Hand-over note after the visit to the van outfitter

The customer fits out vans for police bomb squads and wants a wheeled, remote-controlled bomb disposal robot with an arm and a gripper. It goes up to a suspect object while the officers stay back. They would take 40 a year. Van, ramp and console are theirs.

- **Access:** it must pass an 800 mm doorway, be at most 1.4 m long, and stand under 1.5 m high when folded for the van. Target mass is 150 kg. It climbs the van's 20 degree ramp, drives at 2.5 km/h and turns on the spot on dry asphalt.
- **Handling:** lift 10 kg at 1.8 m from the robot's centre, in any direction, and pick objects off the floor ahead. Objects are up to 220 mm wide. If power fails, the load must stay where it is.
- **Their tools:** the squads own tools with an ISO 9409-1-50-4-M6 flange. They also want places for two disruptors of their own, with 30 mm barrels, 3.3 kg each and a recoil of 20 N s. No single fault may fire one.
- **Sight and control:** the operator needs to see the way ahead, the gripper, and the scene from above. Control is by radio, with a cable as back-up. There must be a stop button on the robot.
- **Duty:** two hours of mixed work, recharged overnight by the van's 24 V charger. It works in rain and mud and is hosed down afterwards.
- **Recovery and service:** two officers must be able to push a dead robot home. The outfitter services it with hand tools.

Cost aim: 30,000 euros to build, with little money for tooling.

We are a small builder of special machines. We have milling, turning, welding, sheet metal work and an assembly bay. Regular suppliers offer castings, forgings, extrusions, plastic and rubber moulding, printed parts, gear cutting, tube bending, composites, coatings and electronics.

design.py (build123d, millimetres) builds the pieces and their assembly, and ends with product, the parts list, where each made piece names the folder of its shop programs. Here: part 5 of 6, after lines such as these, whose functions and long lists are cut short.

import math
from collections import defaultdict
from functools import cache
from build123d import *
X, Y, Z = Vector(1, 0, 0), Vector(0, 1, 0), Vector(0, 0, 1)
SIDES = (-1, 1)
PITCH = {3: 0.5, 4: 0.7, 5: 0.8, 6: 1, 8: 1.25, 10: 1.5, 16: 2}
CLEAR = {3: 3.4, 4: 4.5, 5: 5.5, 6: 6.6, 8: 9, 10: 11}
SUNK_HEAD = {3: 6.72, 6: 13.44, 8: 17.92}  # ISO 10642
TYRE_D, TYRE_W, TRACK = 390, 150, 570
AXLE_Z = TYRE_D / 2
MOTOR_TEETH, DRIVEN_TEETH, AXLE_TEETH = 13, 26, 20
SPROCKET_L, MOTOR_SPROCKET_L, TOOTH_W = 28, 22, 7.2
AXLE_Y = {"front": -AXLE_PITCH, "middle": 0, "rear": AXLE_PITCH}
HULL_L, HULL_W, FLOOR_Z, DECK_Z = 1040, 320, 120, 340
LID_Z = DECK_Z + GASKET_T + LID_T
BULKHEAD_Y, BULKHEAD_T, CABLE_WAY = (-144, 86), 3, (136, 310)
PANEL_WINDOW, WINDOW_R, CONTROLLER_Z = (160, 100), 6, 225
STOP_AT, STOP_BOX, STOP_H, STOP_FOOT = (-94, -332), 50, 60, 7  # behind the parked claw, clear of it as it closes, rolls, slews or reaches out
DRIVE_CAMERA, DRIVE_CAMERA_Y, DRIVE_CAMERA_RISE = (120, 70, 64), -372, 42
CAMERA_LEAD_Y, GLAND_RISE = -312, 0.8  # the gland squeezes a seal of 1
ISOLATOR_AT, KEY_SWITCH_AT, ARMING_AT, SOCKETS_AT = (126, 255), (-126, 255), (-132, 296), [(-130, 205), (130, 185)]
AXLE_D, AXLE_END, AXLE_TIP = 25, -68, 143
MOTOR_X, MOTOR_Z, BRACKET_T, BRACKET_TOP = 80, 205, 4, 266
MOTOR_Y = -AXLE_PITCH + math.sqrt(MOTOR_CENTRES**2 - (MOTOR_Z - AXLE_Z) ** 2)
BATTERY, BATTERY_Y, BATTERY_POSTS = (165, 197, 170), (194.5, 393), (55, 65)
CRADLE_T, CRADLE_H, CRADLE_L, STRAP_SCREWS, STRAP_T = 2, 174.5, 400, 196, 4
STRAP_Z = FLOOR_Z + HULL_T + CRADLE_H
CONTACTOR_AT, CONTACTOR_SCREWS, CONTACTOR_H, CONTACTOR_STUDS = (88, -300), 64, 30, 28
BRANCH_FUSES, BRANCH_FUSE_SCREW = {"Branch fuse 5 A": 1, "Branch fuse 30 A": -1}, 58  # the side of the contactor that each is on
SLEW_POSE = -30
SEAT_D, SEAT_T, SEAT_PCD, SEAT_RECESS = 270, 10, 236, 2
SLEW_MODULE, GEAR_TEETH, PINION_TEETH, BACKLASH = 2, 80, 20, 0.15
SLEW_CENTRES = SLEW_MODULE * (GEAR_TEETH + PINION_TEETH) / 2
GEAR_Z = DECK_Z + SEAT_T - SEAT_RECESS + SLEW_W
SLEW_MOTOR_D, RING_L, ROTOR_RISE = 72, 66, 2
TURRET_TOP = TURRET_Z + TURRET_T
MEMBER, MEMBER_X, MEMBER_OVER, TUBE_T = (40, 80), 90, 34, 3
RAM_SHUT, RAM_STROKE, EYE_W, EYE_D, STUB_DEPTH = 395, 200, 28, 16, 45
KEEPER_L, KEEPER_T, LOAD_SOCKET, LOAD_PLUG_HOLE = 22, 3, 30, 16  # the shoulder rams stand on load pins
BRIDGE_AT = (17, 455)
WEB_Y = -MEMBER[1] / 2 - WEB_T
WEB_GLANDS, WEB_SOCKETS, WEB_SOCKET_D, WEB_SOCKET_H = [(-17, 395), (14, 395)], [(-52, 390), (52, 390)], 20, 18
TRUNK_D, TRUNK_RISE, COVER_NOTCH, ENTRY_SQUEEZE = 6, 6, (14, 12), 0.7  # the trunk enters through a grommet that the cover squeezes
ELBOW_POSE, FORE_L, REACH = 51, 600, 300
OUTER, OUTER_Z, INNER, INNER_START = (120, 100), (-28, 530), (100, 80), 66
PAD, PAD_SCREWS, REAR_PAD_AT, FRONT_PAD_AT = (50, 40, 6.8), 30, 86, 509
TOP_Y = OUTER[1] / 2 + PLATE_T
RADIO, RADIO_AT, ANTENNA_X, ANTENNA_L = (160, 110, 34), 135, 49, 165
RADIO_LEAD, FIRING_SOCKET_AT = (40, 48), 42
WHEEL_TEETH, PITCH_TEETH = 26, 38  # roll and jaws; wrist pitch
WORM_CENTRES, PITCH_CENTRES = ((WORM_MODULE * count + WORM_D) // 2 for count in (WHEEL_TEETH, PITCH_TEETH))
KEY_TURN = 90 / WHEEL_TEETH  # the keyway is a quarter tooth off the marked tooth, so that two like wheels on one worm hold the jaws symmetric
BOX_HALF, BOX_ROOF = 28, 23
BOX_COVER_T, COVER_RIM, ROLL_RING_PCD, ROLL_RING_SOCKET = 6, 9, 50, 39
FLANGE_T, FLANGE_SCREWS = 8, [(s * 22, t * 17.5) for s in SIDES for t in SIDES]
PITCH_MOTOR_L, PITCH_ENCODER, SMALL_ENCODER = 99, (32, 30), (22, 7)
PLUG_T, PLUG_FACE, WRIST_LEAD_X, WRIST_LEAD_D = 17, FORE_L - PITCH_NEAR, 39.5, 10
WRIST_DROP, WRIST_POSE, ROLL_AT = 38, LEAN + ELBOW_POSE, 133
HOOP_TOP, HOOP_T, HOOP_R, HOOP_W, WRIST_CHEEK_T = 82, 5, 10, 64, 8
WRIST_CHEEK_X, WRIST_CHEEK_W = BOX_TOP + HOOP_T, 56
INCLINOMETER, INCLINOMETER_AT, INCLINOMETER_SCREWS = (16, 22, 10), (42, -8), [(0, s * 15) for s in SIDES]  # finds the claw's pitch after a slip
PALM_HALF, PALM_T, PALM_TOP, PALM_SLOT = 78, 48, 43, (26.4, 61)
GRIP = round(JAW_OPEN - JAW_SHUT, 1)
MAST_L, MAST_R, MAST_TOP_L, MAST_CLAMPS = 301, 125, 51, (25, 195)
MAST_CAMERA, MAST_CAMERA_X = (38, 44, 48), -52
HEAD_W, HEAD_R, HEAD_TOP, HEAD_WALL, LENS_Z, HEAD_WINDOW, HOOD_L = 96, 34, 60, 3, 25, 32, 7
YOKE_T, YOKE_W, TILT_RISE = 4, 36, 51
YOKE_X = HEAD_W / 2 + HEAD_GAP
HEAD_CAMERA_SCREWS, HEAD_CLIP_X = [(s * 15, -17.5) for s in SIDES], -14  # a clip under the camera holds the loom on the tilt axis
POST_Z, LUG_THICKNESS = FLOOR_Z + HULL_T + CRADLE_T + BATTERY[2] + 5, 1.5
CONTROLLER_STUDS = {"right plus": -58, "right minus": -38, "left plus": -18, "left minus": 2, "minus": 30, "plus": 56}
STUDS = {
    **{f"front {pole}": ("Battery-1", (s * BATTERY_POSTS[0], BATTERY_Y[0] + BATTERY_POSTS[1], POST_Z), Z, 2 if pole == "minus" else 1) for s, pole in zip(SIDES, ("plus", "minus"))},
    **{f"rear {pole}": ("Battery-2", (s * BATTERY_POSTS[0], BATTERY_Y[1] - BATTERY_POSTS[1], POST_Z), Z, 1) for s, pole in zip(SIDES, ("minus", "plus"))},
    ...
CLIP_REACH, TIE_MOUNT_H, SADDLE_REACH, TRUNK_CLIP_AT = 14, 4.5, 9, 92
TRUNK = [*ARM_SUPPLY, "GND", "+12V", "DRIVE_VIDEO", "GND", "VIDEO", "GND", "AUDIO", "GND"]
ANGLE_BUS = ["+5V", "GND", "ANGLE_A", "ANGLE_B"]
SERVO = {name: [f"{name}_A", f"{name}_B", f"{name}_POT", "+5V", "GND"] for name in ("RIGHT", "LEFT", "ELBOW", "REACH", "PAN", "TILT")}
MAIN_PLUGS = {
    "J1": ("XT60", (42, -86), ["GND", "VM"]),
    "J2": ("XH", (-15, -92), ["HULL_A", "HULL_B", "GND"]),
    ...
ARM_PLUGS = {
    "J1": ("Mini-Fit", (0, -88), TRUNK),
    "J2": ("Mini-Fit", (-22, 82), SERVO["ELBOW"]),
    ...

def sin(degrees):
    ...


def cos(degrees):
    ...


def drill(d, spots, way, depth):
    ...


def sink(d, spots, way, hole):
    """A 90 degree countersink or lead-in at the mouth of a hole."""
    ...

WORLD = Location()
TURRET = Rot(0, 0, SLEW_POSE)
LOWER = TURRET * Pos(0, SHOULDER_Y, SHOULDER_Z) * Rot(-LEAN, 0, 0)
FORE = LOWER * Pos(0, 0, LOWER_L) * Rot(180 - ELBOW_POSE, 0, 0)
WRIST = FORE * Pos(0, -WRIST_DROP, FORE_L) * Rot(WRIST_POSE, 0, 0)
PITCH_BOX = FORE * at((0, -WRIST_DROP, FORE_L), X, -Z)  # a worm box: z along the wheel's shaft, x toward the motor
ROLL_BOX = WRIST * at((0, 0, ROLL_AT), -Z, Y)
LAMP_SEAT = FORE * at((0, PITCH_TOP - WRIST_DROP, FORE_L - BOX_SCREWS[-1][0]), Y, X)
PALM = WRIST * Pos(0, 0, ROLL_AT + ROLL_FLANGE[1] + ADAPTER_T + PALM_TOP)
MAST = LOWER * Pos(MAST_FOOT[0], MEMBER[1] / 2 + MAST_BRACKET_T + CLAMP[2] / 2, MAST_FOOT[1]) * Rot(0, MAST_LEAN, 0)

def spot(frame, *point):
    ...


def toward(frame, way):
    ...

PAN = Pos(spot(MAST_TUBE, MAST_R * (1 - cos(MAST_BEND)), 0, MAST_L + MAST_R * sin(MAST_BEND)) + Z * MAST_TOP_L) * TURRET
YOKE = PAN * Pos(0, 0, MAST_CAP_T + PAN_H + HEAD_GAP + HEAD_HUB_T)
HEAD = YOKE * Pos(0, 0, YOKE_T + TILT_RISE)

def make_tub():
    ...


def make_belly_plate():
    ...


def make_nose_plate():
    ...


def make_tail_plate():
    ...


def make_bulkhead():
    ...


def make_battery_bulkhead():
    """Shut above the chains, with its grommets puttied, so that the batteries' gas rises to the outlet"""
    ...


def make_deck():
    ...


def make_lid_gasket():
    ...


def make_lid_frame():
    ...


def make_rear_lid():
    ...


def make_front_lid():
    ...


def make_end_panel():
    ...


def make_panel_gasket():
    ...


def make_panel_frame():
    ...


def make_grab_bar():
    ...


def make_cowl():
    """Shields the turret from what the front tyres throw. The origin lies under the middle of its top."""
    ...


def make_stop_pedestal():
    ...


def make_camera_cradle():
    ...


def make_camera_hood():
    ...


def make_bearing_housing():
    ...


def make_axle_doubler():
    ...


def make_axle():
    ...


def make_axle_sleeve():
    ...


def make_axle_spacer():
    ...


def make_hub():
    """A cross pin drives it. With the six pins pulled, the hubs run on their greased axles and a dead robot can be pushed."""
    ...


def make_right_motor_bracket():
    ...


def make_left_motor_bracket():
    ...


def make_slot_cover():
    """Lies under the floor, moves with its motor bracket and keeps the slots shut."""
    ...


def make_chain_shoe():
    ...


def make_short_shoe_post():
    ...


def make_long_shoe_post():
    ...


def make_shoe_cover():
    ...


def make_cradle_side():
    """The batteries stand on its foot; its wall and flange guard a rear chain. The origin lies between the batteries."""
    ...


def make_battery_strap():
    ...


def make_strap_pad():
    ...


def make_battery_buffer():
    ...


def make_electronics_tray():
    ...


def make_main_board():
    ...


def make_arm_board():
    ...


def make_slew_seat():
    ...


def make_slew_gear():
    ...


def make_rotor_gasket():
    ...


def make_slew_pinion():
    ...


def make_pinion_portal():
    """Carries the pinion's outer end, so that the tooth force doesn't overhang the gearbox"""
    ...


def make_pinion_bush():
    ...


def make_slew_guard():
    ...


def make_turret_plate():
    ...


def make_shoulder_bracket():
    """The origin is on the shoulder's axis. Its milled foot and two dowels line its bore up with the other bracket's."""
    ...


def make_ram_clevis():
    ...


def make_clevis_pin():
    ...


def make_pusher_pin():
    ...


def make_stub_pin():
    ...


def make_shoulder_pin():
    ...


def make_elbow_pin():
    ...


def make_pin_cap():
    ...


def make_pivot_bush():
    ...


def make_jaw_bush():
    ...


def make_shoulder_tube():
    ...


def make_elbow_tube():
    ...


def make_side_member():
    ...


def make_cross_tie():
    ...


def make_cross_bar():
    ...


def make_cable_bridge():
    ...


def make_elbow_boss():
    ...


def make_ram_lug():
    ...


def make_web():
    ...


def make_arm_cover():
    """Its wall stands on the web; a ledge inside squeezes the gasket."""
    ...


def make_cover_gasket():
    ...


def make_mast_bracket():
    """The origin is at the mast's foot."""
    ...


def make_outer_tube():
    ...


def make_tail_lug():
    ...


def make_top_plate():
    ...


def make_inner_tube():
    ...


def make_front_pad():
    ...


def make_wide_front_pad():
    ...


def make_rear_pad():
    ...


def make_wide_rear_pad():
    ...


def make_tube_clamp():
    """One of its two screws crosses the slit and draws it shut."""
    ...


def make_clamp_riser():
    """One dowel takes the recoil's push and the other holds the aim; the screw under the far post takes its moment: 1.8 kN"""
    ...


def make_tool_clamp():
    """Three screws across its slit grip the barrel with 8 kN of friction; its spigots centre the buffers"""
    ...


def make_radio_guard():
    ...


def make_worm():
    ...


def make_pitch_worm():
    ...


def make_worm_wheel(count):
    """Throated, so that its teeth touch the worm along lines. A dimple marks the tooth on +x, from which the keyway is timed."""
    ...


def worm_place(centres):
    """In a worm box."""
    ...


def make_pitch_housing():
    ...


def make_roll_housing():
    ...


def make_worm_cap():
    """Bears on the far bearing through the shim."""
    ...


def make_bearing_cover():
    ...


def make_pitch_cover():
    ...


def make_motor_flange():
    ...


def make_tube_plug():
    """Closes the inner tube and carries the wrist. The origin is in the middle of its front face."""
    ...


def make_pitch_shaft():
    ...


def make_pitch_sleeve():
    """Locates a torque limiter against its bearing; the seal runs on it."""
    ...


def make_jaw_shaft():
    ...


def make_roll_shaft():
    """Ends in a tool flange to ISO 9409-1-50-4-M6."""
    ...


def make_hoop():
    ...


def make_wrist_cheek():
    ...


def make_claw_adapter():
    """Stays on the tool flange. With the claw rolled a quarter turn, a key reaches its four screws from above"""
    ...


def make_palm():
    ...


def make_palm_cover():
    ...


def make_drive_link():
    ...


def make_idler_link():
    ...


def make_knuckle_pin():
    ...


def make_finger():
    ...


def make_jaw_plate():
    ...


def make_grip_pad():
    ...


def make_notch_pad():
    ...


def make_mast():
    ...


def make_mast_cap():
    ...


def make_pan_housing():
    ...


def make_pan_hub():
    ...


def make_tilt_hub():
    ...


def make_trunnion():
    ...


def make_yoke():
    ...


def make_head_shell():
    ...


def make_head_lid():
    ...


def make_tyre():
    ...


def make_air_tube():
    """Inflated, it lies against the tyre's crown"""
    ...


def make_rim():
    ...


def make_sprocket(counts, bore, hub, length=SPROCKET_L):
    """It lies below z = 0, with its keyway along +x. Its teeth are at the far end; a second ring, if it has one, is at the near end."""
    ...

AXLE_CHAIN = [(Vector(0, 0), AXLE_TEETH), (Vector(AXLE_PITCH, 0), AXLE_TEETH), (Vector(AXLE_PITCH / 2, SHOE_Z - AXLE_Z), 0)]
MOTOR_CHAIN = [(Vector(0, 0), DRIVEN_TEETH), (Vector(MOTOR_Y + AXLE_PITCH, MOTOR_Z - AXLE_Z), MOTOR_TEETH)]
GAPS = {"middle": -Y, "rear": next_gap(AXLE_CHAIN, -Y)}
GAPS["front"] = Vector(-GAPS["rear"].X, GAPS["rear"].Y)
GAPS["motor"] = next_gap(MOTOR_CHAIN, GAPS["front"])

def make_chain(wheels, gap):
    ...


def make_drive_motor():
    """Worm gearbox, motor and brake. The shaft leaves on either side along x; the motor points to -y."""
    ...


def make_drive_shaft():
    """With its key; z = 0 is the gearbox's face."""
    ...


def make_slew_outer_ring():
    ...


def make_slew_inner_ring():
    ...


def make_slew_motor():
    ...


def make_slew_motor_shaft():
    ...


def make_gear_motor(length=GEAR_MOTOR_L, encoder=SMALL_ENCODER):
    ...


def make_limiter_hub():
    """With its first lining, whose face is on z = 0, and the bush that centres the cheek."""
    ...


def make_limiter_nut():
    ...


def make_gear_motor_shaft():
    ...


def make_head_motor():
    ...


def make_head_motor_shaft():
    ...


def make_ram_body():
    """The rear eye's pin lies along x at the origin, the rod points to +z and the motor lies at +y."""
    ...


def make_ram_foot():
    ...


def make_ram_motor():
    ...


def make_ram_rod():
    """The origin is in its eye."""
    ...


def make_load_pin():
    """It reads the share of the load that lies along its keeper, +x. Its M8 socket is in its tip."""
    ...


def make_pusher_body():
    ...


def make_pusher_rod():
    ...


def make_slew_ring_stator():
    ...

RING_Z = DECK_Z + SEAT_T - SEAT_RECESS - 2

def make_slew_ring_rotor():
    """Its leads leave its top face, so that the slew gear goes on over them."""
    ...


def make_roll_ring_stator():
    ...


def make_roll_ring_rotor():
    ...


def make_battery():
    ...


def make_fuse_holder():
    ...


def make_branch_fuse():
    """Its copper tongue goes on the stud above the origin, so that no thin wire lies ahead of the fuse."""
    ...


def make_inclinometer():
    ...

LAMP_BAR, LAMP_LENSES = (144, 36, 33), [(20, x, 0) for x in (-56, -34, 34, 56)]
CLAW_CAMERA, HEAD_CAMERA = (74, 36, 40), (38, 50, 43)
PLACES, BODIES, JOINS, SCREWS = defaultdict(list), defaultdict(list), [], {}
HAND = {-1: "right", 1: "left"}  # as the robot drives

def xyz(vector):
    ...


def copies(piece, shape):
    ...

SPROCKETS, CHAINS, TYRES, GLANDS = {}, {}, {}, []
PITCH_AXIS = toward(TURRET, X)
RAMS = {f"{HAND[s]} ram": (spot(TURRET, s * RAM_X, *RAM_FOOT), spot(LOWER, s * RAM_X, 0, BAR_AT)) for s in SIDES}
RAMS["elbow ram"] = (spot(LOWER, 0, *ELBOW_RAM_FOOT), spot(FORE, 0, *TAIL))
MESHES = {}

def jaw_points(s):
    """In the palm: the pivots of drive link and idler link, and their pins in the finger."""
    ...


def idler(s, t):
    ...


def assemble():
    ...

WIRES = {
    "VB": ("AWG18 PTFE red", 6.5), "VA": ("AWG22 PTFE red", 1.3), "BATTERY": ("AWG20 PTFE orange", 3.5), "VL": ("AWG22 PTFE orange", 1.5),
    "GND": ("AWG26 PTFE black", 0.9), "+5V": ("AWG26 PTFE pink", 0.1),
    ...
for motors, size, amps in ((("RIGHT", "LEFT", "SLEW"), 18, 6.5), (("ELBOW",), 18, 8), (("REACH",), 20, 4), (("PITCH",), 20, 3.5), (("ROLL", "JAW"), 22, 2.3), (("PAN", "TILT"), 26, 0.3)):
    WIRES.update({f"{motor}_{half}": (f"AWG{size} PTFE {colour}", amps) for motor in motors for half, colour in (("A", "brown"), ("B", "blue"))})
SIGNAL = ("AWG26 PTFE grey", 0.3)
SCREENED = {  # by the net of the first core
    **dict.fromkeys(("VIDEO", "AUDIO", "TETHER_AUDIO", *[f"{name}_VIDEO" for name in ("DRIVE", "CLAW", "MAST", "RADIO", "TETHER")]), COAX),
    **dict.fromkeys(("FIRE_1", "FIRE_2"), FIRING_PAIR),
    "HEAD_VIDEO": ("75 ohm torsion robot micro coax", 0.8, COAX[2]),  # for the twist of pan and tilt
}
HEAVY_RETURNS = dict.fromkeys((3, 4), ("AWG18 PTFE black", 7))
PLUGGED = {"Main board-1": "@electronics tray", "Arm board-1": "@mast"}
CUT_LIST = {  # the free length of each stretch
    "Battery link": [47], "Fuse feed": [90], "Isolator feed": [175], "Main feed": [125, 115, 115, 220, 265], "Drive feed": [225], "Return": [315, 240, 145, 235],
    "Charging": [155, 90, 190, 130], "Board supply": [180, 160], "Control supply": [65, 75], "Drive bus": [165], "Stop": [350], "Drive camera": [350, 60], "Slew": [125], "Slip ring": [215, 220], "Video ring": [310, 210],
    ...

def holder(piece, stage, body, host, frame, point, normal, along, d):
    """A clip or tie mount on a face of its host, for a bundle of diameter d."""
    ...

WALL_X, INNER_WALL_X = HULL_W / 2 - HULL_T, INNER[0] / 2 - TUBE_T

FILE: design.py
HOLDERS = {
    **{f"{name} {k}": holder("Tie mount", "hull", "hull", "Tub-1", WORLD, (s * WALL_X, y, z), -s * X, -Y, d)
       for name, s, z, d, ys in (("plus", 1, 321, 7.3, (400, 290, 180, -30)), ("minus", 1, 299, 7.3, (-30, -260, -400)), ("charge", 1, 299, 5.4, (435, 350)),
                                  ("tail", -1, 310, 4.8, (430, 305, 180, -30)), ("ring", -1, 288, 7.5, (-75,)), ("video", -1, 288, 3.1, (-15,)))
       for k, y in enumerate(ys, 1)},
    "trunk 1": holder("Cable clip 6", "turret", "turret", "Turret plate-1", TURRET, (0, -72, TURRET_TOP), Z, -Y, TRUNK_D),
    **{f"{HAND[s]} ram": holder("Cable clip 5", "turret", "turret", "Turret plate-1", TURRET, (s * 62, 58, TURRET_TOP), Z, X, 5) for s in SIDES},
    "trunk 2": holder("Cable clip 6", "lower arm", "lower arm", "Web-1", LOWER, (0, WEB_Y, TRUNK_CLIP_AT), -Y, Z, TRUNK_D),
    **{f"{name} bridge": holder("Cable clip 6", "lower arm", "lower arm", "Cable bridge-1", LOWER, (s * 48, *BRIDGE_AT), Y, s * Z, 6) for name, s in (("forearm", 1), ("wrist", -1))},
    "mast": holder("Tie mount", "lower arm", "lower arm", "Side member-2", LOWER, (MEMBER_X, MEMBER[1] / 2, 355), Y, X, 5),
    **{name: holder("Tie saddle", "forearm", "forearm", "Outer tube-1", FORE, (s * (OUTER[0] / 2 - TUBE_T), 29, 20), -s * X, Z, 5.6) for name, s in (("forearm", 1), ("wrist", -1))},
    **{f"slide {k}": holder("Tie saddle", "telescope", "inner tube", "Inner tube-1", FORE, (INNER_WALL_X, y, z), -X, Z, 5.6) for k, (y, z) in enumerate(((22, 115), (-25, 115), (-25, 330), (0, 512)), 1)},
    "palm": holder("Tie mount", "claw", "palm", "Palm-1", PALM, (0, -PALM_T / 2, 0), -Y, Z, 3.5),
    "head": holder("Cable clip 4", "head camera", "head", "Head camera-1", HEAD, (HEAD_CLIP_X, 0, LENS_Z - HEAD_CAMERA[2] / 2), -Z, X, 4),
}


def clip_holes(host, place, thickness):
    """Taps a plate, which lies at a place in the robot, for the screws of its cable clips."""
    with Locations([place.inverse() * held["place"] for held in HOLDERS.values() if held["host"] == host]):
        drill(4, [(CLIP_REACH, 0, 0)], -Z, thickness)


def saddle_holes(host):
    """Countersinks a tube of the forearm for the screws of its tie saddles."""
    with Locations([FORE.inverse() * held["place"] * Pos(0, SADDLE_REACH, -TUBE_T) for held in HOLDERS.values() if held["host"] == host]):
        drill(CLEAR[3], [(0, 0, 0)], Z, TUBE_T)
        sink(SUNK_HEAD[3], [(0, 0, 0)], Z, CLEAR[3])


def fit_holders(build, stage, *moves):
    for held in (held for held in HOLDERS.values() if held["stage"] == stage):
        place = build.frame.inverse() * held["place"]
        if held["piece"] == "Tie mount":
            way_in = () if stage != "hull" else (toward(place, Z) * (35 if abs(place.position.Y) > SEAT_D / 2 else WALL_X), Z * 80)
            held["copy"] = build.put(held["piece"], place, *way_in, body=held["body"], glue=held["host"])
        elif held["piece"] == "Tie saddle":  # screwed from outside, so that the loom can be drawn out with its saddles on it
            held["copy"] = build.put(held["piece"], place, toward(place, Z) * 8, *moves, body=held["body"])
            build.within(place, held["body"]).screws("Countersunk screw M3x6", [(0, SADDLE_REACH, -TUBE_T)], -Z)
        else:
            held["copy"] = build.put(held["piece"], place, body=held["body"])
            build.within(place, held["body"]).screws("Button screw M4x8", [(CLIP_REACH, 0, 3)], Z)


def hold(name):
    held = HOLDERS[name]
    word, rise = ("tie", TIE_MOUNT_H) if held["piece"].startswith("Tie") else ("by", 1.5)
    return along(held["place"], (0, 0, rise + held["d"] / 2), Y, **{word: held["copy"]}, **({"after": held["copy"]} if held["stage"] in ("telescope", "forearm", "head camera") else {}))


def along(frame, point, way, **words):
    return {**words, "at": xyz(spot(frame, *point)), "along": xyz(toward(frame, way))}


def end(on, frame, point, out, row=None, by="lead", **words):
    return {"on": on, "by": by, "at": xyz(spot(frame, *point)), "out": xyz(toward(frame, Vector(out).normalized())), **({"row": xyz(toward(frame, row))} if row else {}), **words}


def ring(name, out, layer=0):
    on, point, axis, _ = STUDS[name]
    return end(on, WORLD, Vector(point) + axis * LUG_THICKNESS * layer, out, axis, "ring M6")


def via(frame, *points):
    return [xyz(spot(frame, *point)) for point in points]


def harness(name, after, ends, runs, wires, cables=(), cover=None, bare=(), **holds):
    """bare: further runs, without the cover."""
    holds.update({stop: hold(stop) for run in (*runs, *bare) for stop in run if isinstance(stop, str) and stop in HOLDERS})
    cuts = iter(CUT_LIST[name])
    cut = lambda run: [word for stop in run[:-1] for word in ([stop, next(cuts)] if isinstance(stop, str) else [stop])] + run[-1:]
    runs = [{"via": cut(run), "cover": cover} if cover else cut(run) for run in runs] + [cut(run) for run in bare]
    return {"name": name, "after": after, "ends": ends, "holds": holds, "runs": runs, "wires": wires, "cables": list(cables)}


def heavy(name, first, second, *way, wire="16 mm2 flex red", amps=47):
    return harness(name, "@electronics tray", {"a": first, "b": second}, [["a", *way, "b"]], [[name.upper().replace(" ", "_"), "a.1", "b.1", wire, amps]])


def fan(name, after, plug, nets, ends, runs, sizes=None, cover="braid", onward=(), **more):
    """From one plug to units. ends: each unit's end, and how many of the plug's pins go to it in turn. onward: wires from unit to unit."""
    pins = [(key, pin) for key, (_, count) in ends.items() for pin in range(1, count + 1)]
    rows, wires, cables = [(net, k, *pin) for k, (net, pin) in enumerate(zip(nets, pins), 1)], list(onward), []
    while rows:
        net, k, key, pin = rows[0]
        kind, d, colours = SCREENED.get(net, (None, 0, [None]))
        if kind:
            cables.append({"kind": kind, "d": d, "from": "plug", "to": key, "cores": [[net, str(k), str(pin), colour, 0.05] for (net, k, _, pin), colour in zip(rows, colours)]})
        else:
            wires.append([net, f"plug.{k}", f"{key}.{pin}", *(sizes or {}).get(k, WIRES.get(net, SIGNAL))])
        del rows[: len(colours)]
    return harness(name, after, {"plug": plug, **{key: place for key, (place, _) in ends.items()}}, runs, wires, cables, cover, **more)


def daisy_chain(nets, *stops):
    """Takes a bus on from unit to unit; two of its thin wires share a solder cup. stops: each end, and the bus's first pin on it."""
    return [[net, f"{a}.{first + k}", f"{b}.{second + k}", WIRES[net][0], 0.1] for (a, first), (b, second) in zip(stops, stops[1:]) for k, net in enumerate(nets)]


def loom(name, after, board, ref, *rest, words=None, **more):
    """From a board's plug to units."""
    plug = {"board": board, "ref": ref, "keyed": "by size; only the two brake plugs are alike, and either fits either", "fitted_in_place": True, "after": PLUGGED[board], **(words or {})}
    return fan(name, after, plug, (MAIN_PLUGS if board == "Main board-1" else ARM_PLUGS)[ref][2], *rest, **more)


def link(name, after, first, second, nets, *way, sizes=None):
    return fan(name, after, first, nets, {"unit": (second, len(nets))}, [["plug", *way, "unit"]], sizes)


def hull_harnesses():
    main, tray, (x, z) = "Main board-1", "@electronics tray", CABLE_WAY
    front, rear = (y - BULKHEAD_T / 2 for y in BULKHEAD_Y)
    tail = lambda copy, place, deep: end(copy, WORLD, (place[0], HULL_L / 2 - deep, place[1]), -Y, X)
    fused = lambda piece: end(f"{piece}-1", PLACES[piece][0], (42, 8 * BRANCH_FUSES[piece], 28), Y * BRANCH_FUSES[piece], X, "ferrule")
    laid = [
        heavy("Battery link", ring("front plus", Y), ring("rear minus", -Y)),
        heavy("Fuse feed", ring("rear plus", (-3, 1, 0)), ring("fuse in", (1, -2, 0))),
        heavy("Isolator feed", ring("fuse out", (1, 1, 0)), ring("isolator in", Z), [80, 448, 326], [116, 484, 320]),
        heavy("Main feed", ring("isolator out", Z), ring("contactor in", (1, 2, 0), 1), [142, 465, 312], "plus 1", "plus 2", "plus 3", [x, rear, z + 4], "plus 4", [x, front, z + 4]),
        heavy("Drive feed", ring("contactor out", (1, -3, 0), 1), ring("plus", Z), [100, -380, 314], [76, -445, 310], [58, -483, 280]),
        heavy("Return", ring("front minus", (1, -1, 0)), ring("minus", Z), [125, 170, 307], [x, rear, z - 4], "minus 1", [x, front, z - 4], "minus 2", "minus 3", [110, -480, 312], [45, -492, 305], wire="16 mm2 flex black"),
        fan("Charging", tray, tail("Charging socket-1", SOCKETS_AT[1], 17), ["CHARGE", "RETURN"],
            {"tap": (end("Fuse holder-1", WORLD, (0, BATTERY_Y[1] - 13, STRAP_Z + STRAP_T + 7), -Y, X, "spade 6.3"), 1), "post": (ring("front minus", (1, 1, 0), 1), 1)},
            [["plug", [146, 482, 205], [151, 470, 270], "charge 1", "charge 2"], ["charge 2", [118, 322, 308], [20, 345, 318], "tap"], ["charge 2", [120, 312, 308], "post"]],
            {1: ("AWG14 PTFE red", 12), 2: ("AWG14 PTFE black", 12)}),
        loom("Board supply", tray, main, "J1", {"ground": (ring("minus", -Z, 1), 1), "fuse": (fused("Branch fuse 30 A"), 1)},
             [["plug", [14, -440, 280], [20, -452, 225], [28, -468, 195], "ground"], ["plug", [36, -428, 308], [44, -395, 324], [36, -352, 322], "fuse"]],
             {1: ("AWG10 PTFE black", 29), 2: ("AWG10 PTFE red", 26)}, None, words={"out": [0, -1, 0], "mm2": 5.3}),
        loom("Control supply", tray, main, "J10", {"fuse": (fused("Branch fuse 5 A"), 1), "coil": (end("Contactor-1", WORLD, (CONTACTOR_AT[0] - 22, CONTACTOR_AT[1], 302), -X, Y), 2)},
             [["plug", [34, -268, 328], "fuse"], ["plug", [38, -294, 328], "coil"]], cover=None),
        loom("Drive bus", tray, main, "J2", {"unit": (end("Drive controller-1", WORLD, (-28, -503, CONTROLLER_Z + 45), Z, X, "JST XH 3"), 3)}, [["plug", [-33, -440, 322], "unit"]], cover="twisted"),
        loom("Stop", "@stop button", main, "J5", {"unit": (end("Stop button-1", WORLD, (*STOP_AT, LID_Z + STOP_H - 40), -Z, X), 4)},
             [["plug", [-100, -285, 325], [-122, -262, 312], [-142, -295, 302], [-140, -380, 302], [-112, -396, 308], [-98, -356, 316], [*STOP_AT, 338], "unit"]], cover="sleeve", words={"after": "@stop button"}),
        loom("Drive camera", "@drive camera", main, "J6", {"unit": (end("Drive camera-1", WORLD, (0, DRIVE_CAMERA_Y + DRIVE_CAMERA[1] / 2, 400), Y, X), 6)},
             [["plug", [10, -238, 324], [-30, -290, 324], [-55, -345, 324], [-28, -378, 322], [0, -345, 318], "gland", "unit"]],
             words={"after": "@stop button"}, gland=along(WORLD, (0, CAMERA_LEAD_Y, LID_Z + GLAND_RISE + 13), Z, by="Cable gland 4-1")),
        loom("Slew", tray, main, "J7", {"unit": (end("Slew motor-1", WORLD, (0, -SLEW_CENTRES - SLEW_MOTOR_D / 2, 258), -Y, X), 8)}, [["plug", [-5, -180, 325], [0, -160, 290], "unit"]]),
        loom("Slip ring", tray, main, "J8", {"unit": (end("Turret slip ring-1", WORLD, (0, -8, RING_Z - RING_L), -Z, X), 20)}, [["plug", [-90, -203, 332], [-130, -175, 314], [3 - x, front, z + 2], "ring 1", [-120, -30, 280], [-35, -11, 245], "unit"]], HEAVY_RETURNS),
        loom("Video ring", tray, main, "J11", {"unit": (end("Turret slip ring-1", WORLD, (0, 12, RING_Z - RING_L), -Z, X), 6)},
             [["plug", [-75, -238, 328], [-125, -195, 305], [-x, front, z - 6], [-146, -75, 300], "video 1", [-120, 20, 282], [-30, 14, 245], "unit"]]),
        loom("Tail", tray, main, "J9",
             {"tether": (tail("Tether socket-1", SOCKETS_AT[0], 17), 7), "key": (tail("Key switch-1", KEY_SWITCH_AT, 36), 3), "arming": (tail("Arming switch-1", ARMING_AT, 36), 2)},
             [["plug", [-115, -245, 322], [-142, -200, 311], [-5 - x, front, z + 1], "tail 4", [-4 - x, rear, z], "tail 3", "tail 2", "tail 1"],
              ["tail 1", [-143, 462, 280], [-143, 472, 228], "tether"], ["tail 1", [-134, 456, 280], "key"], ["tail 1", "arming"]],
             {9: WIRES["BATTERY"]}),
    ]
    for k, s in enumerate(SIDES, 1):
        side, motor, middle = HAND[s], f"Drive motor-{k}", s * (MOTOR_X + 4) / 2
        for t, pole, colour in ((-1, "plus", "red"), (1, "minus", "black")):
            laid.append(heavy(f"{side.title()} motor {pole}", end(motor, WORLD, (middle + 6 * t, MOTOR_Y - 175, MOTOR_Z + 3), Z), ring(f"{side} {pole}", Z), [CONTROLLER_STUDS[f"{side} {pole}"], -460, 264], wire=f"10 mm2 flex {colour}", amps=23))
        laid.append(loom(f"{side.title()} brake", tray, main, f"J{2 + k}", {"unit": (end(motor, WORLD, (middle + s * 22, MOTOR_Y - 230, MOTOR_Z - 20), -Y, X), 2)}, [["plug", [s * 38 - 27, -405, 326], [s * 78, -450, 275], "unit"]], cover="sleeve"))
    return laid


def socket_looms(name, k, ref, after, ends, runs, **more):
    """A tail from the arm board to a socket in the web, and the loom that plugs into it: forearm and wrist come off with their wiring."""
    socket, nets, (x, z) = f"Arm socket-{k + 1}", ARM_PLUGS[ref][2], WEB_SOCKETS[k]
    plug = end(socket, LOWER, (x, WEB_SOCKET_H - MEMBER[1] / 2, z), Y, X, "M23 19", exit=xyz(toward(LOWER, Z)), keyed="by the turn of its insert", fitted_in_place=True, after="@forearm")
    return [
        loom(f"{name} tail", "Arm board-1", "Arm board-1", ref, {"socket": (end(socket, LOWER, (x, -10 - MEMBER[1] / 2, z), -Y, X), len(nets))}, [["plug", *via(LOWER, (x, -88, 365)), "socket"]], cover=None),
        fan(name, after, plug, nets, ends, runs, **more),
    ]


def arm_harnesses():
    board, rotor, high = "Arm board-1", "Turret slip ring rotor-1", TURRET_TOP + ROTOR_RISE
    through = lambda k: [*via(LOWER, (WEB_GLANDS[k][0], -86, 365)), "gland"]
    gland = lambda k: along(LOWER, (WEB_GLANDS[k][0], GLAND_RISE + 13 - MEMBER[1] / 2, WEB_GLANDS[k][1]), Y, by=GLANDS[k], **({"after": PLUGGED[board]} if k else {}))
    last = {"after": "Lamp bar-1", "fitted_in_place": True}
    ram_frame = lambda k: PLACES["Ram body"][k - 1]
    encoder = FORE * Pos(0, PITCH_CENTRES - WRIST_DROP, PLUG_FACE - FLANGE_T - PITCH_MOTOR_L - PITCH_ENCODER[1])
    loop = [(WRIST_LEAD_X + 1.5 * k, -WRIST_DROP + 26 * cos(54 * k), FORE_L + 26 * sin(54 * k)) for k in range(9)]
    laid = [
        link("Trunk", "@lower arm", end(rotor, TURRET, (0, -6, high), Z, X), {"board": board, "ref": "J1"}, TRUNK,
             *via(TURRET, (0, -28, 452)), "trunk 1", *via(TURRET, (0, -125, 440), (0, -148, 485)), "trunk 2", *via(LOWER, (0, WEB_Y - TRUNK_RISE, 112), (0, -85, 150)), sizes=HEAVY_RETURNS),
        loom("Elbow ram", "@forearm", board, "J2", {"unit": (end("Ram body-3", ram_frame(3), (-12, -25, 150), -Y, X), 5)}, [["plug", *through(0), *via(LOWER, (-17, -4, 375), (-14, -20, 325)), "unit"]], gland=gland(0)),
        *socket_looms("Forearm", 1, "J4", "Firing socket-1",
             {"actuator": (end("Extension actuator-1", FORE, (15.5, 5, 82), X, Y, "M8 5", exit=xyz(toward(FORE, -Z)), after="Extension actuator-1"), 5),
              "radio": (end("Radio-1", FORE, (RADIO_LEAD[0], TOP_Y + 20, RADIO_AT - RADIO[1] / 2), -Z, X, "M8 8", after="Radio-1"), 8),
              "firing": (end("Firing socket-1", FORE, (0, OUTER[1] / 2 - 17, FIRING_SOCKET_AT), -Y, X), 6)},
             [["plug", "forearm bridge", *via(LOWER, (44, 32, 640), (46, 8, 678)), "forearm"],
              ["forearm", "actuator"], ["forearm", *via(FORE, (RADIO_LEAD[0], 50, RADIO_LEAD[1] - 4), (RADIO_LEAD[0], 66, 32)), "radio"], ["forearm", *via(FORE, (36, 24, 46), (14, 16, 44)), "firing"]]),
        *socket_looms("Wrist", 0, "J5", "@pitch drive",
             {"pitch": (end("Pitch motor-1", encoder, (6, -6, 0), -Z, X, "M8 3"), 2), "angle": (end("Pitch motor-1", encoder, (6, 7, 0), -Z, X, "M8 4"), 4),
              "roll": (end("Roll motor-1", WRIST, (WORM_CENTRES, 95, ROLL_AT - 19.5), -Z, X, "push-pull 6", exit=xyz(toward(WRIST, -Y)), keyed="by its keyways", **last), 2),
              "jaws": (end("Wrist slip ring-1", WRIST, (0, ROLL_RING_SOCKET, ROLL_AT - BOX_HALF - BOX_COVER_T - 5.5), Y, Z, "push-pull 6", exit=xyz(toward(WRIST, X)), **last), 2),
              "camera": (end("Lamp bar-1", LAMP_SEAT, (58, LAMP_BAR[1] / 2, 24), Y, X, "M8 8", exit=xyz(toward(FORE, -Y)), **last), 8),
              "lean": (end("Inclinometer-1", WRIST * Pos(*INCLINOMETER_AT, HOOP_TOP), (0, INCLINOMETER[1] / 2, -7.5), Y, X, "M5 4", after=last["after"]), 0)},
             [["plug", "wrist bridge", *via(LOWER, (-44, 32, 640), (-46, 8, 678)), "wrist", *via(FORE, (-39, 25, 52), (-25, 16, 100)), "fixed",
               *via(FORE, (-34, 16, 280), (0, 18, 320), (36, 20, 280)), "slide 1", *via(FORE, (WRIST_LEAD_X, 0, 86)), "slide 2", "slide 3", "slide 4"],
              ["slide 3", "pitch"], ["slide 3", "angle"], ["slide 4", *via(FORE, (WRIST_LEAD_X, 2, 548), (50, 14, 566), (58, 12, 552)), "camera"],
              ["slide 4", *via(FORE, (WRIST_LEAD_X, -2, 548), *loop), "cheek"],
              ["cheek", "fork"], ["fork", *via(WRIST, (52, 46, 84)), "roll"], ["fork", *via(WRIST, (56, 46, 88)), "jaws"], ["fork", *via(WRIST, (58, 46, 76), (48, 52, 73)), "lean"]],
             onward=daisy_chain(ANGLE_BUS, ("angle", 1), ("roll", 3), ("jaws", 3), ("lean", 1)),
             fixed=along(FORE, (-18, 11, 150), Z, tie="Extension actuator-1"), cheek=along(WRIST, (WRIST_CHEEK_X - 2.2, 20, 52), Z, tie="Wrist cheek-2", after=last["after"]),
             fork=along(WRIST, (54, 26, 71), Vector(0, 2, 3).normalized())),
        link("Jaws", "Wrist slip ring-1", end("Wrist slip ring rotor-1", ROLL_BOX, (0, 0, BOX_HALF + BOX_COVER_T - 17), -Z, Y), end("Jaw motor-1", PALM, (0, -19.5, 100), -Y, X, "push-pull 6", exit=xyz(toward(PALM, -Z)), fitted_in_place=True), ["JAW_A", "JAW_B", *ANGLE_BUS],
             *via(PALM, (0, 0, -54), (0, -10, -45), (0, -28, -45), (0, -35, -25)), "palm", *via(PALM, (0, -40, 80))),
        loom("Mast", "Cap bush-1", board, "J3",
             {"pan": (end("Head motor-1", PAN, (-54, 0, 23), -X, Y, after="Head motor-1"), 5), "tilt": (end("Head motor-2", HEAD, (23, 10, -10), -X, Y, "JST PH 5", after="Head motor-2", fitted_in_place=True), 5),
              "zoom": (end("Head camera-1", HEAD, (-HEAD_CAMERA[0] / 2, 0, 25), -X, Y, "JST GH 6", after="@head camera", fitted_in_place=True), 6), "wide": (end("Mast camera-1", PAN, (MAST_CAMERA_X - 10, 0, 0), Z, Y, "JST GH 4", after="@mast camera", fitted_in_place=True), 4)},
             [["plug", *through(1), *via(LOWER, (30, -8, 372), (52, 25, 358)), "mast"],
              ["mast", *via(MAST, (-4, 0, -20), (-4, 0, MAST_L)), "top"], ["top", *via(PAN, (-14, 5, 8), (-62, 12, 9), (-70, 6, 20)), "pan"], ["top", *via(PAN, (-14, -2, 8), (-50, -2, 10)), "wide"],
              ["mast", *via(MAST, (4, 0, -24), (4, 0, MAST_L)), *via(PAN, (0, 0, 0), (0, 0, 54)), *via(YOKE, (16, 16, 13), (45, 25, 14)), "yoke", *via(HEAD, (78, 8, -14), (76, 0, 0)), "seal"]],
             bare=[["seal", "head"], ["head", *via(HEAD, (-33, 5, -8), (-15, 10, -16)), "tilt"], ["head", *via(HEAD, (-38, 0, 13)), "zoom"]],  # loose along the tilt axis, where they take its twist
             gland=gland(1), top=along(PAN, (-6, 0, -25), Z), yoke=along(YOKE, (YOKE_X + YOKE_T + 2.1, 16, 20), Z, tie="Yoke-1"),
             seal=along(PLACES["Cable bung"][1], (0, 0, -1.5), Z, by="Cable bung-2", after="Cable bung-2")),
    ]
    for k, s in enumerate(SIDES, 1):
        plug = end(f"Ram body-{k}", ram_frame(k), (-s * 30, 5, 70), -s * X, Z, "M12 power 5", exit=xyz(toward(ram_frame(k), Y)), fitted_in_place=True)
        side, pin = HAND[s], end(f"Load pin-{k}", PLACES["Load pin"][k - 1], (0, 0, -LOAD_SOCKET), -Z, X, "M8 3", fitted_in_place=True)
        laid.append(fan(f"{side.title()} ram", f"Circlip 16-{2 * k}", end(rotor, TURRET, (s * 5.5, 4.5, high), Z, X), [*SERVO[side.upper()], f"{side.upper()}_LOAD", "+5V", "GND"], {"ram": (plug, 5), "pin": (pin, 3)},
                        [["plug", *via(TURRET, (s * 18, 24, 446)), f"{side} ram", *via(TURRET, (s * 105, 95, 470)), "ram"], [f"{side} ram", "pin"]],
                        {n: (f"AWG22 PTFE {colour}", 0.1) for n, colour in ((3, "grey"), (4, "pink"), (5, "black"))}))
    return laid


def harnesses():
    return hull_harnesses() + arm_harnesses()


# ---------------------------------------------------------------- Motion


def hinge(name, on, moves, point, axis, span=None, kind="hinge"):
    return {"name": name, "type": kind, "on": on, "moves": moves, "at": xyz(point), "axis": xyz(axis), **({"range": list(span)} if span else {})}


def pin_loop(first, second, point, axis):
    return {"between": [first, second], "at": xyz(point), "axis": xyz(axis)}


def drive(joint, fixed, moving, rated, peak, speed):
    return {"joint": joint, "by": [fixed, moving], "rated": rated, "peak": peak, "speed": speed, "brake": True}


def scene(seconds, *pose):
    axes = ("roll", "turret", "shoulder", "elbow", "extension", "wrist pitch", "wrist roll", "grip", "pan", "tilt")
    return {"move": dict(zip(axes, pose)), "seconds": seconds}


def motion():
    joints, loops, couples, drives = [], [], [], []
    for k, s in enumerate(SIDES, 1):
        front, middle, rear, motor = (f"{HAND[s]} {name}" for name in ("front wheel", "middle wheel", "rear wheel", "motor shaft"))
        joints += [hinge(wheel, "hull", wheel, (s * TRACK / 2, y, AXLE_Z), X) for wheel, y in zip((front, middle, rear), AXLE_Y.values())]
        joints.append(hinge(motor, "hull", motor, (s * MOTOR_X, MOTOR_Y, MOTOR_Z), X))
        for follows, leads, chain in ((motor, front, "motor"), (middle, front, "front"), (rear, middle, "rear")):
            couples.append({"follows": follows, "drive": leads, "between": [SPROCKETS[s, name.split()[1]] for name in (follows, leads)], "belt": CHAINS[s, chain]})
        drives.append(drive(front, f"Drive motor-{k}", f"Drive motor shaft-{k}", 75, 160, 225))  # 2.8 km/h; a turn on dry asphalt takes about 80, a ramp of 25 degrees 75

    across, down = toward(PALM, Y), toward(PALM, Z)
    joints += [
        hinge("turret", "hull", "turret", (0, 0, GEAR_Z), Z, (-220 - SLEW_POSE, 220 - SLEW_POSE)),
        hinge("slew pinion", "hull", "slew pinion", (0, -SLEW_CENTRES, DECK_Z), Z),
        hinge("shoulder", "turret", "lower arm", LOWER.position, PITCH_AXIS, (-45, 65)),
        hinge("elbow", "lower arm", "forearm", FORE.position, -PITCH_AXIS, (40 - ELBOW_POSE, 160 - ELBOW_POSE)),
        hinge("extension", "forearm", "inner tube", spot(FORE, 0, 0, FRONT_PAD_AT), toward(FORE, Z), (0, REACH), "slide"),
        hinge("wrist pitch", "inner tube", "wrist", WRIST.position, -PITCH_AXIS, (WRIST_POSE - 135, WRIST_POSE + 45)),
        hinge("wrist roll", "wrist", "palm", ROLL_BOX.position, down),
        hinge("jaw worm", "palm", "jaw worm", PALM.position, down),
        hinge("pan", "lower arm", "yoke", YOKE.position, Z, (-178, 178)),
        hinge("tilt", "yoke", "head", HEAD.position, PITCH_AXIS, (-90, 65)),
    ]
    for name, (foot, eye) in RAMS.items():
        on, moves = ("lower arm", "forearm") if name == "elbow ram" else ("turret", "lower arm")
        out = (eye - foot).length - RAM_SHUT
        joints.append(hinge(name, on, name, foot, PITCH_AXIS))
        joints.append(hinge(name + " rod", name, name + " rod", eye, (eye - foot).normalized(), (round(-out, 1), round(RAM_STROKE - out, 1)), "slide"))
        loops.append(pin_loop(name + " rod", moves, eye, PITCH_AXIS))
    for name, on, bore in (("pitch", "inner tube", PITCH_BOX * worm_place(PITCH_CENTRES)), ("roll", "wrist", ROLL_BOX * worm_place(WORM_CENTRES))):
        joints.append(hinge(f"{name} worm", on, f"{name} worm", bore.position, toward(bore, Z)))
    for s in SIDES:
        pivot, knuckle, tip, heel = (spot(PALM, *point) for point in jaw_points(s))
        jaw, finger = f"{HAND[s]} jaw", f"{HAND[s]} finger"
        joints.append(hinge("grip" if s > 0 else jaw, "palm", jaw, pivot, across * -s, (0, GRIP) if s > 0 else None))
        joints.append(hinge(finger, jaw, finger, tip, across))
        joints += [hinge(idler(s, t), "palm", idler(s, t), knuckle, across) for t in SIDES]
        loops += [pin_loop(idler(s, t), finger, heel, across) for t in SIDES]

    couples += [
        {"follows": "slew pinion", "drive": "turret", "ratio": -GEAR_TEETH / PINION_TEETH, "between": ["Slew pinion-1", "Slew gear-1"]},
        {"follows": "pitch worm", "drive": "wrist pitch", "ratio": -PITCH_TEETH, "between": [MESHES["pitch worm"], MESHES["wrist"]]},
        {"follows": "roll worm", "drive": "wrist roll", "ratio": -WHEEL_TEETH, "between": [MESHES["roll worm"], MESHES["palm"]]},
        {"follows": "jaw worm", "drive": "grip", "ratio": WHEEL_TEETH, "between": [MESHES["jaw worm"], MESHES["left jaw"]]},
        {"follows": "right jaw", "drive": "jaw worm", "ratio": 1 / WHEEL_TEETH, "between": [MESHES["right jaw"], MESHES["jaw worm"]]},
    ]
    # A 40 W motor gives 0.127 N m at 2.3 A; peaks are what its driver's current limit allows. Worm stages are reckoned to pass 31%, as from rest.
    drives += [
        drive("turret", "Slew motor-1", "Slew motor shaft-1", 180, 200, 22),  # the stretched arm with 10 kg takes 125 on a slope of 15 degrees
        drive("shoulder", "Ram body-1", "Ram rod-1", 600, 660, 4.5),  # both rams, 6 kN each on 60 mm at the worst; only one is named
        drive("elbow", "Ram body-3", "Ram rod-3", 305, 320, 5),  # 6 kN on 56 mm at the worst
        drive("extension", "Extension actuator-1", "Extension actuator rod-1", 1500, 1800, 18),  # the pads drag 700 at the worst
        drive("wrist pitch", "Pitch motor-1", "Pitch motor shaft-1", 75, 90, 8),  # the motor could give 118; its current is limited for the wheel's sake
        drive("wrist roll", "Roll motor-1", "Roll motor shaft-1", 20, 25, 26),
        drive("grip", "Jaw motor-1", "Jaw motor shaft-1", 45, 47, 4.6),  # at each jaw: 300 N between the fingers
        drive("pan", "Head motor-1", "Head motor shaft-1", 2, 2.8, 40),
        drive("tilt", "Head motor-2", "Head motor shaft-2", 2, 2.8, 30),
    ]
    return {"joints": joints, "loops": loops, "couples": couples, "drives": drives}


# ---------------------------------------------------------------- Parts list

SHEET, PLATE, TUBE = "aluminium 5052-H32", "aluminium 6061-T6", "aluminium 6063-T6"
STEEL, STAINLESS, PIN_STEEL, BRONZE, ACETAL, EPDM = "steel C45", "stainless steel 303", "stainless steel 420", "phosphor bronze", "acetal (POM)", "rubber EPDM"
FOAM = "foam"  # closed-cell EPDM
BLACK, GREY, PALE, WHITE, BARE = "#17181a paint", "#777b80 paint", "#c3c5c6 paint", "#ecece8 paint", "aluminium"
BLACK_ANODISED, GREY_ANODISED = "#17181a anodised", "#777b80 anodised"
WHEEL_UNIT = "pneumatic wheel 390 x 150, knobby tyre and tube on an 8 inch steel rim, 4 holes on 100"
DRIVE_UNIT = "worm gear motor 24 V 450 W, 40:1, 75 rpm, 39 N m, with spring brake 24 V 0.5 A"
SLEW_UNIT = "planetary gear motor 72 mm, 24 V 120 W, 200:1, 15 rpm, 50 N m, with slip clutch, brake and multi-turn absolute encoder"
SLEW_BEARING = "bolted crossed roller bearing 80 x 165 x 22, static 50.9 kN"
AXLE_BEARING = "sealed double-row deep groove ball bearing 4205, 25 x 52 x 18, static 14.6 kN"
WORM_BEARING = "sealed angular contact ball bearing 7002, 15 x 32 x 9"
SLEW_RING = "slip ring 45 mm, 9 ways of 10 A, 11 of 2 A and 3 screened ways of 75 ohm"
ROLL_RING = "capsule slip ring, 6 ways, 3 A, IP65, with push-pull socket"
RAM_UNIT = "electric linear actuator 24 V 8 A, 6000 N, 10 mm/s, stroke 200, IP66, with potentiometer and end switches"
PUSHER_UNIT = "electric linear actuator 24 V 4 A, 1500 N, 18 mm/s, stroke 300, IP66, with potentiometer and end switches"
PITCH_UNIT = "planetary gear motor 42 mm, 24 V 80 W, 68:1, 53 rpm, 10 N m, IP67, with multi-turn absolute encoder"
LIMITER_UNIT = "friction torque limiter 50 x 35, rustproofed, 20 to 100 N m, set to 55, bore 20, keyway 6, bush 36"
ROLL_UNIT = "planetary gear motor 42 mm, 24 V 40 W, 26:1, 115 rpm, 2.5 N m, IP67, with multi-turn absolute encoder"
JAW_UNIT = "planetary gear motor 42 mm, 24 V 40 W, 150:1, 20 rpm, 12 N m, IP67, with multi-turn absolute encoder"
CLAW_UNIT = "colour camera with microphone, 12 V 2 W, on its LED lamp bar, 24 V 8 W, IP67"
HEAD_UNIT = "worm gear motor 24 V 5 W, 2 N m, IP66, hollow shaft with slip clutch and absolute angle sensor"
RADIO_UNIT = "data and video radio 12 V 10 W, IP67"
WORM_WHEEL = "throated worm wheel, module 2, {} teeth, for a right-hand single-start worm of 24 mm, aluminium bronze CuAl10Ni, bore 20, keyway 6"
TIMED = f", centred {KEY_TURN:.2f} +-0.2 degrees anticlockwise of the marked tooth as seen on the marked face"


def made(folder, material, finish=None, **words):
    return {"folder": folder, "material": material, "finish": finish or material, **words}


def bought(name, material, finish, grams, *threads, **words):
    return {"bought": name, "material": material, "finish": finish, "grams": grams, **({"threads": sum(threads, [])} if threads else {}), **words}


def tapped(m, spots, way, depth, pitch=None, male=False):
    return [{"male": male, "d": m, "pitch": pitch or PITCH[m], "from": xyz(point), "to": xyz(Vector(point) + way * depth)} for point in spots]


def stud(m, z, length, pitch=None):
    return tapped(m, [(0, 0, z)], -Z, length, pitch, male=True)


if __name__ == "__main__":
    order = assemble()
    assembly = Compound(children=[
        *copies("Tub", make_tub()),  # Tub
        *copies("Belly plate", make_belly_plate()),  # Belly plate
        *copies("Nose plate", make_nose_plate()),  # Nose plate
        *copies("Tail plate", make_tail_plate()),  # Tail plate
        *copies("Bulkhead", make_bulkhead()),  # Bulkhead
        *copies("Battery bulkhead", make_battery_bulkhead()),  # Battery bulkhead

        *copies("Cradle side", make_cradle_side()),  # Cradle side
        *copies("Deck", make_deck()),  # Deck
        *copies("Lid gasket", make_lid_gasket()),  # Lid gasket
        *copies("Lid frame", make_lid_frame()),  # Lid frame
        *copies("Front lid", make_front_lid()),  # Front lid
        *copies("Rear lid", make_rear_lid()),  # Rear lid
        *copies("Panel gasket", make_panel_gasket()),  # Panel gasket
        *copies("Panel frame", make_panel_frame()),  # Panel frame
        *copies("End panel", make_end_panel()),  # End panel
        *copies("Grab bar", make_grab_bar()),  # Grab bar
        *copies("Cowl", make_cowl()),  # Cowl
        *copies("Stop pedestal", make_stop_pedestal()),  # Stop pedestal
        *copies("Camera cradle", make_camera_cradle()),  # Camera cradle
        *copies("Camera hood", make_camera_hood()),  # Camera hood
        *copies("Bearing housing", make_bearing_housing()),  # Bearing housing
        *copies("Axle doubler", make_axle_doubler()),  # Axle doubler
        *copies("Axle", make_axle()),  # Axle
        *copies("Axle sleeve", make_axle_sleeve()),  # Axle sleeve
        *copies("Axle spacer", make_axle_spacer()),  # Axle spacer
        *copies("Hub", make_hub()),  # Hub
        *copies("Left motor bracket", make_left_motor_bracket()),  # Left motor bracket
        *copies("Right motor bracket", make_right_motor_bracket()),  # Right motor bracket
        *copies("Slot cover", make_slot_cover()),  # Slot cover
        *copies("Chain shoe", make_chain_shoe()),  # Chain shoe
        *copies("Short shoe post", make_short_shoe_post()),  # Short shoe post
        *copies("Long shoe post", make_long_shoe_post()),  # Long shoe post
        *copies("Shoe cover", make_shoe_cover()),  # Shoe cover
        *copies("Battery strap", make_battery_strap()),  # Battery strap
        *copies("Strap pad", make_strap_pad()),  # Strap pad
        *copies("Battery buffer", make_battery_buffer()),  # Battery buffer
        *copies("Electronics tray", make_electronics_tray()),  # Electronics tray
        *copies("Main board", make_main_board()),  # Main board
        *copies("Arm board", make_arm_board()),  # Arm board
        *copies("Slew seat", make_slew_seat()),  # Slew seat
        *copies("Slew gear", make_slew_gear()),  # Slew gear
        *copies("Rotor gasket", make_rotor_gasket()),  # Rotor gasket
        *copies("Slew pinion", make_slew_pinion()),  # Slew pinion
        *copies("Pinion portal", make_pinion_portal()),  # Pinion portal
        *copies("Pinion bush", make_pinion_bush()),  # Pinion bush
        *copies("Slew guard", make_slew_guard()),  # Slew guard
        *copies("Turret plate", make_turret_plate()),  # Turret plate
        *copies("Shoulder bracket", make_shoulder_bracket()),  # Shoulder bracket
        *copies("Ram clevis", make_ram_clevis()),  # Ram clevis
        *copies("Clevis pin", make_clevis_pin()),  # Clevis pin
        *copies("Pusher pin", make_pusher_pin()),  # Pusher pin
        *copies("Stub pin", make_stub_pin()),  # Stub pin
        *copies("Shoulder pin", make_shoulder_pin()),  # Shoulder pin
        *copies("Elbow pin", make_elbow_pin()),  # Elbow pin
        *copies("Pin cap", make_pin_cap()),  # Pin cap
        *copies("Pivot bush", make_pivot_bush()),  # Pivot bush
        *copies("Jaw bush", make_jaw_bush()),  # Jaw bush
        *copies("Shoulder tube", make_shoulder_tube()),  # Shoulder tube
        *copies("Elbow tube", make_elbow_tube()),  # Elbow tube
        *copies("Side member", make_side_member()),  # Side member
        *copies("Cross tie", make_cross_tie()),  # Cross tie
        *copies("Cross bar", make_cross_bar()),  # Cross bar
        *copies("Cable bridge", make_cable_bridge()),  # Cable bridge
        *copies("Elbow boss", make_elbow_boss()),  # Elbow boss
        *copies("Ram lug", make_ram_lug()),  # Ram lug
        *copies("Web", make_web()),  # Web
        *copies("Arm cover", make_arm_cover()),  # Arm cover
        *copies("Cover gasket", make_cover_gasket()),  # Cover gasket
        *copies("Mast bracket", make_mast_bracket()),  # Mast bracket
        *copies("Outer tube", make_outer_tube()),  # Outer tube
        *copies("Tail lug", make_tail_lug()),  # Tail lug
        *copies("Top plate", make_top_plate()),  # Top plate
        *copies("Inner tube", make_inner_tube()),  # Inner tube
        *copies("Front pad", make_front_pad()),  # Front pad
        *copies("Rear pad", make_rear_pad()),  # Rear pad
        *copies("Wide front pad", make_wide_front_pad()),  # Wide front pad
        *copies("Wide rear pad", make_wide_rear_pad()),  # Wide rear pad
        *copies("Tool clamp", make_tool_clamp()),  # Tool clamp
        *copies("Clamp riser", make_clamp_riser()),  # Clamp riser
        *copies("Radio guard", make_radio_guard()),  # Radio guard
        *copies("Mast clamp", make_tube_clamp()),  # Mast clamp
        *copies("Worm", make_worm()),  # Worm
        *copies("Pitch worm", make_pitch_worm()),  # Pitch worm
        *copies("Worm wheel", make_worm_wheel(WHEEL_TEETH)),  # Worm wheel
        *copies("Pitch wheel", make_worm_wheel(PITCH_TEETH)),  # Pitch wheel
        *copies("Pitch housing", make_pitch_housing()),  # Pitch housing
        *copies("Roll housing", make_roll_housing()),  # Roll housing
        *copies("Bearing cover", make_bearing_cover()),  # Bearing cover
        *copies("Pitch cover", make_pitch_cover()),  # Pitch cover
        *copies("Worm cap", make_worm_cap()),  # Worm cap
        *copies("Motor flange", make_motor_flange()),  # Motor flange
        *copies("Tube plug", make_tube_plug()),  # Tube plug
        *copies("Pitch shaft", make_pitch_shaft()),  # Pitch shaft
        *copies("Pitch sleeve", make_pitch_sleeve()),  # Pitch sleeve
        *copies("Jaw shaft", make_jaw_shaft()),  # Jaw shaft
        *copies("Roll shaft", make_roll_shaft()),  # Roll shaft
        *copies("Hoop", make_hoop()),  # Hoop
        *copies("Wrist cheek", make_wrist_cheek()),  # Wrist cheek
        *copies("Claw adapter", make_claw_adapter()),  # Claw adapter
        *copies("Palm", make_palm()),  # Palm
        *copies("Palm cover", make_palm_cover()),  # Palm cover
        *copies("Drive link", make_drive_link()),  # Drive link
        *copies("Idler link", make_idler_link()),  # Idler link
        *copies("Knuckle pin", make_knuckle_pin()),  # Knuckle pin
        *copies("Finger", make_finger()),  # Finger
        *copies("Jaw plate", make_jaw_plate()),  # Jaw plate
        *copies("Grip pad", make_grip_pad()),  # Grip pad
        *copies("Notch pad", make_notch_pad()),  # Notch pad
        *copies("Mast", make_mast()),  # Mast
        *copies("Mast cap", make_mast_cap()),  # Mast cap
        *copies("Pan housing", make_pan_housing()),  # Pan housing
        *copies("Pan hub", make_pan_hub()),  # Pan hub
        *copies("Tilt hub", make_tilt_hub()),  # Tilt hub
        *copies("Trunnion", make_trunnion()),  # Trunnion
        *copies("Yoke", make_yoke()),  # Yoke
        *copies("Head shell", make_head_shell()),  # Head shell
        *copies("Head lid", make_head_lid()),  # Head lid
        *copies("Tyre", make_tyre()),  # Tyre
        *copies("Rim", make_rim()),  # Rim
        *copies("Air tube", make_air_tube()),  # Air tube
        *copies("Drive motor", make_drive_motor()),  # Drive motor
        *copies("Drive motor shaft", make_drive_shaft()),  # Drive motor shaft
        *copies("Motor sprocket", make_sprocket([MOTOR_TEETH], 20, 37, MOTOR_SPROCKET_L)),  # Motor sprocket
        *copies("Driven sprocket", make_sprocket([DRIVEN_TEETH, AXLE_TEETH], AXLE_D, 45, SPROCKET_L + TOOTH_W)),  # Driven sprocket
        *copies("Middle sprocket", make_sprocket([AXLE_TEETH, AXLE_TEETH], AXLE_D, 45, SPROCKET_L + TOOTH_W)),  # Middle sprocket
        *copies("Axle sprocket", make_sprocket([AXLE_TEETH], AXLE_D, 50)),  # Axle sprocket
        *copies("Motor chain", make_chain(MOTOR_CHAIN, GAPS["front"])),  # Motor chain
        *copies("Axle chain", make_chain(AXLE_CHAIN, GAPS["middle"])),  # Axle chain
        *copies("Slew motor", make_slew_motor()),  # Slew motor
        *copies("Slew motor shaft", make_slew_motor_shaft()),  # Slew motor shaft
        *copies("Slew bearing outer ring", make_slew_outer_ring()),  # Slew bearing outer ring
        *copies("Slew bearing inner ring", make_slew_inner_ring()),  # Slew bearing inner ring
        *copies("Turret slip ring", make_slew_ring_stator()),  # Turret slip ring
        *copies("Turret slip ring rotor", make_slew_ring_rotor()),  # Turret slip ring rotor
        *copies("Ram body", make_ram_body()),  # Ram body
        *copies("Ram foot", make_ram_foot()),  # Ram foot
        *copies("Ram motor", make_ram_motor()),  # Ram motor
        *copies("Ram rod", make_ram_rod()),  # Ram rod
        *copies("Load pin", make_load_pin()),  # Load pin
        *copies("Extension actuator", make_pusher_body()),  # Extension actuator
        *copies("Extension actuator rod", make_pusher_rod()),  # Extension actuator rod
        *copies("Pitch motor", make_gear_motor(PITCH_MOTOR_L, PITCH_ENCODER)),  # Pitch motor
        *copies("Pitch motor shaft", make_gear_motor_shaft()),  # Pitch motor shaft
        *copies("Limiter hub", make_limiter_hub()),  # Limiter hub
        *copies("Limiter nut", make_limiter_nut()),  # Limiter nut
        *copies("Inclinometer", make_inclinometer()),  # Inclinometer
        *copies("Roll motor", make_gear_motor()),  # Roll motor
        *copies("Roll motor shaft", make_gear_motor_shaft()),  # Roll motor shaft
        *copies("Jaw motor", make_gear_motor()),  # Jaw motor
        *copies("Jaw motor shaft", make_gear_motor_shaft()),  # Jaw motor shaft
        *copies("Wrist slip ring", make_roll_ring_stator()),  # Wrist slip ring
        *copies("Wrist slip ring rotor", make_roll_ring_rotor()),  # Wrist slip ring rotor
        *copies("Head motor", make_head_motor()),  # Head motor
        *copies("Head motor shaft", make_head_motor_shaft()),  # Head motor shaft
        *copies("Battery", make_battery()),  # Battery
        *copies("Fuse holder", make_fuse_holder()),  # Fuse holder
        *copies("Branch fuse 5 A", make_branch_fuse()),  # Branch fuse 5 A
        *copies("Branch fuse 30 A", make_branch_fuse()),  # Branch fuse 30 A
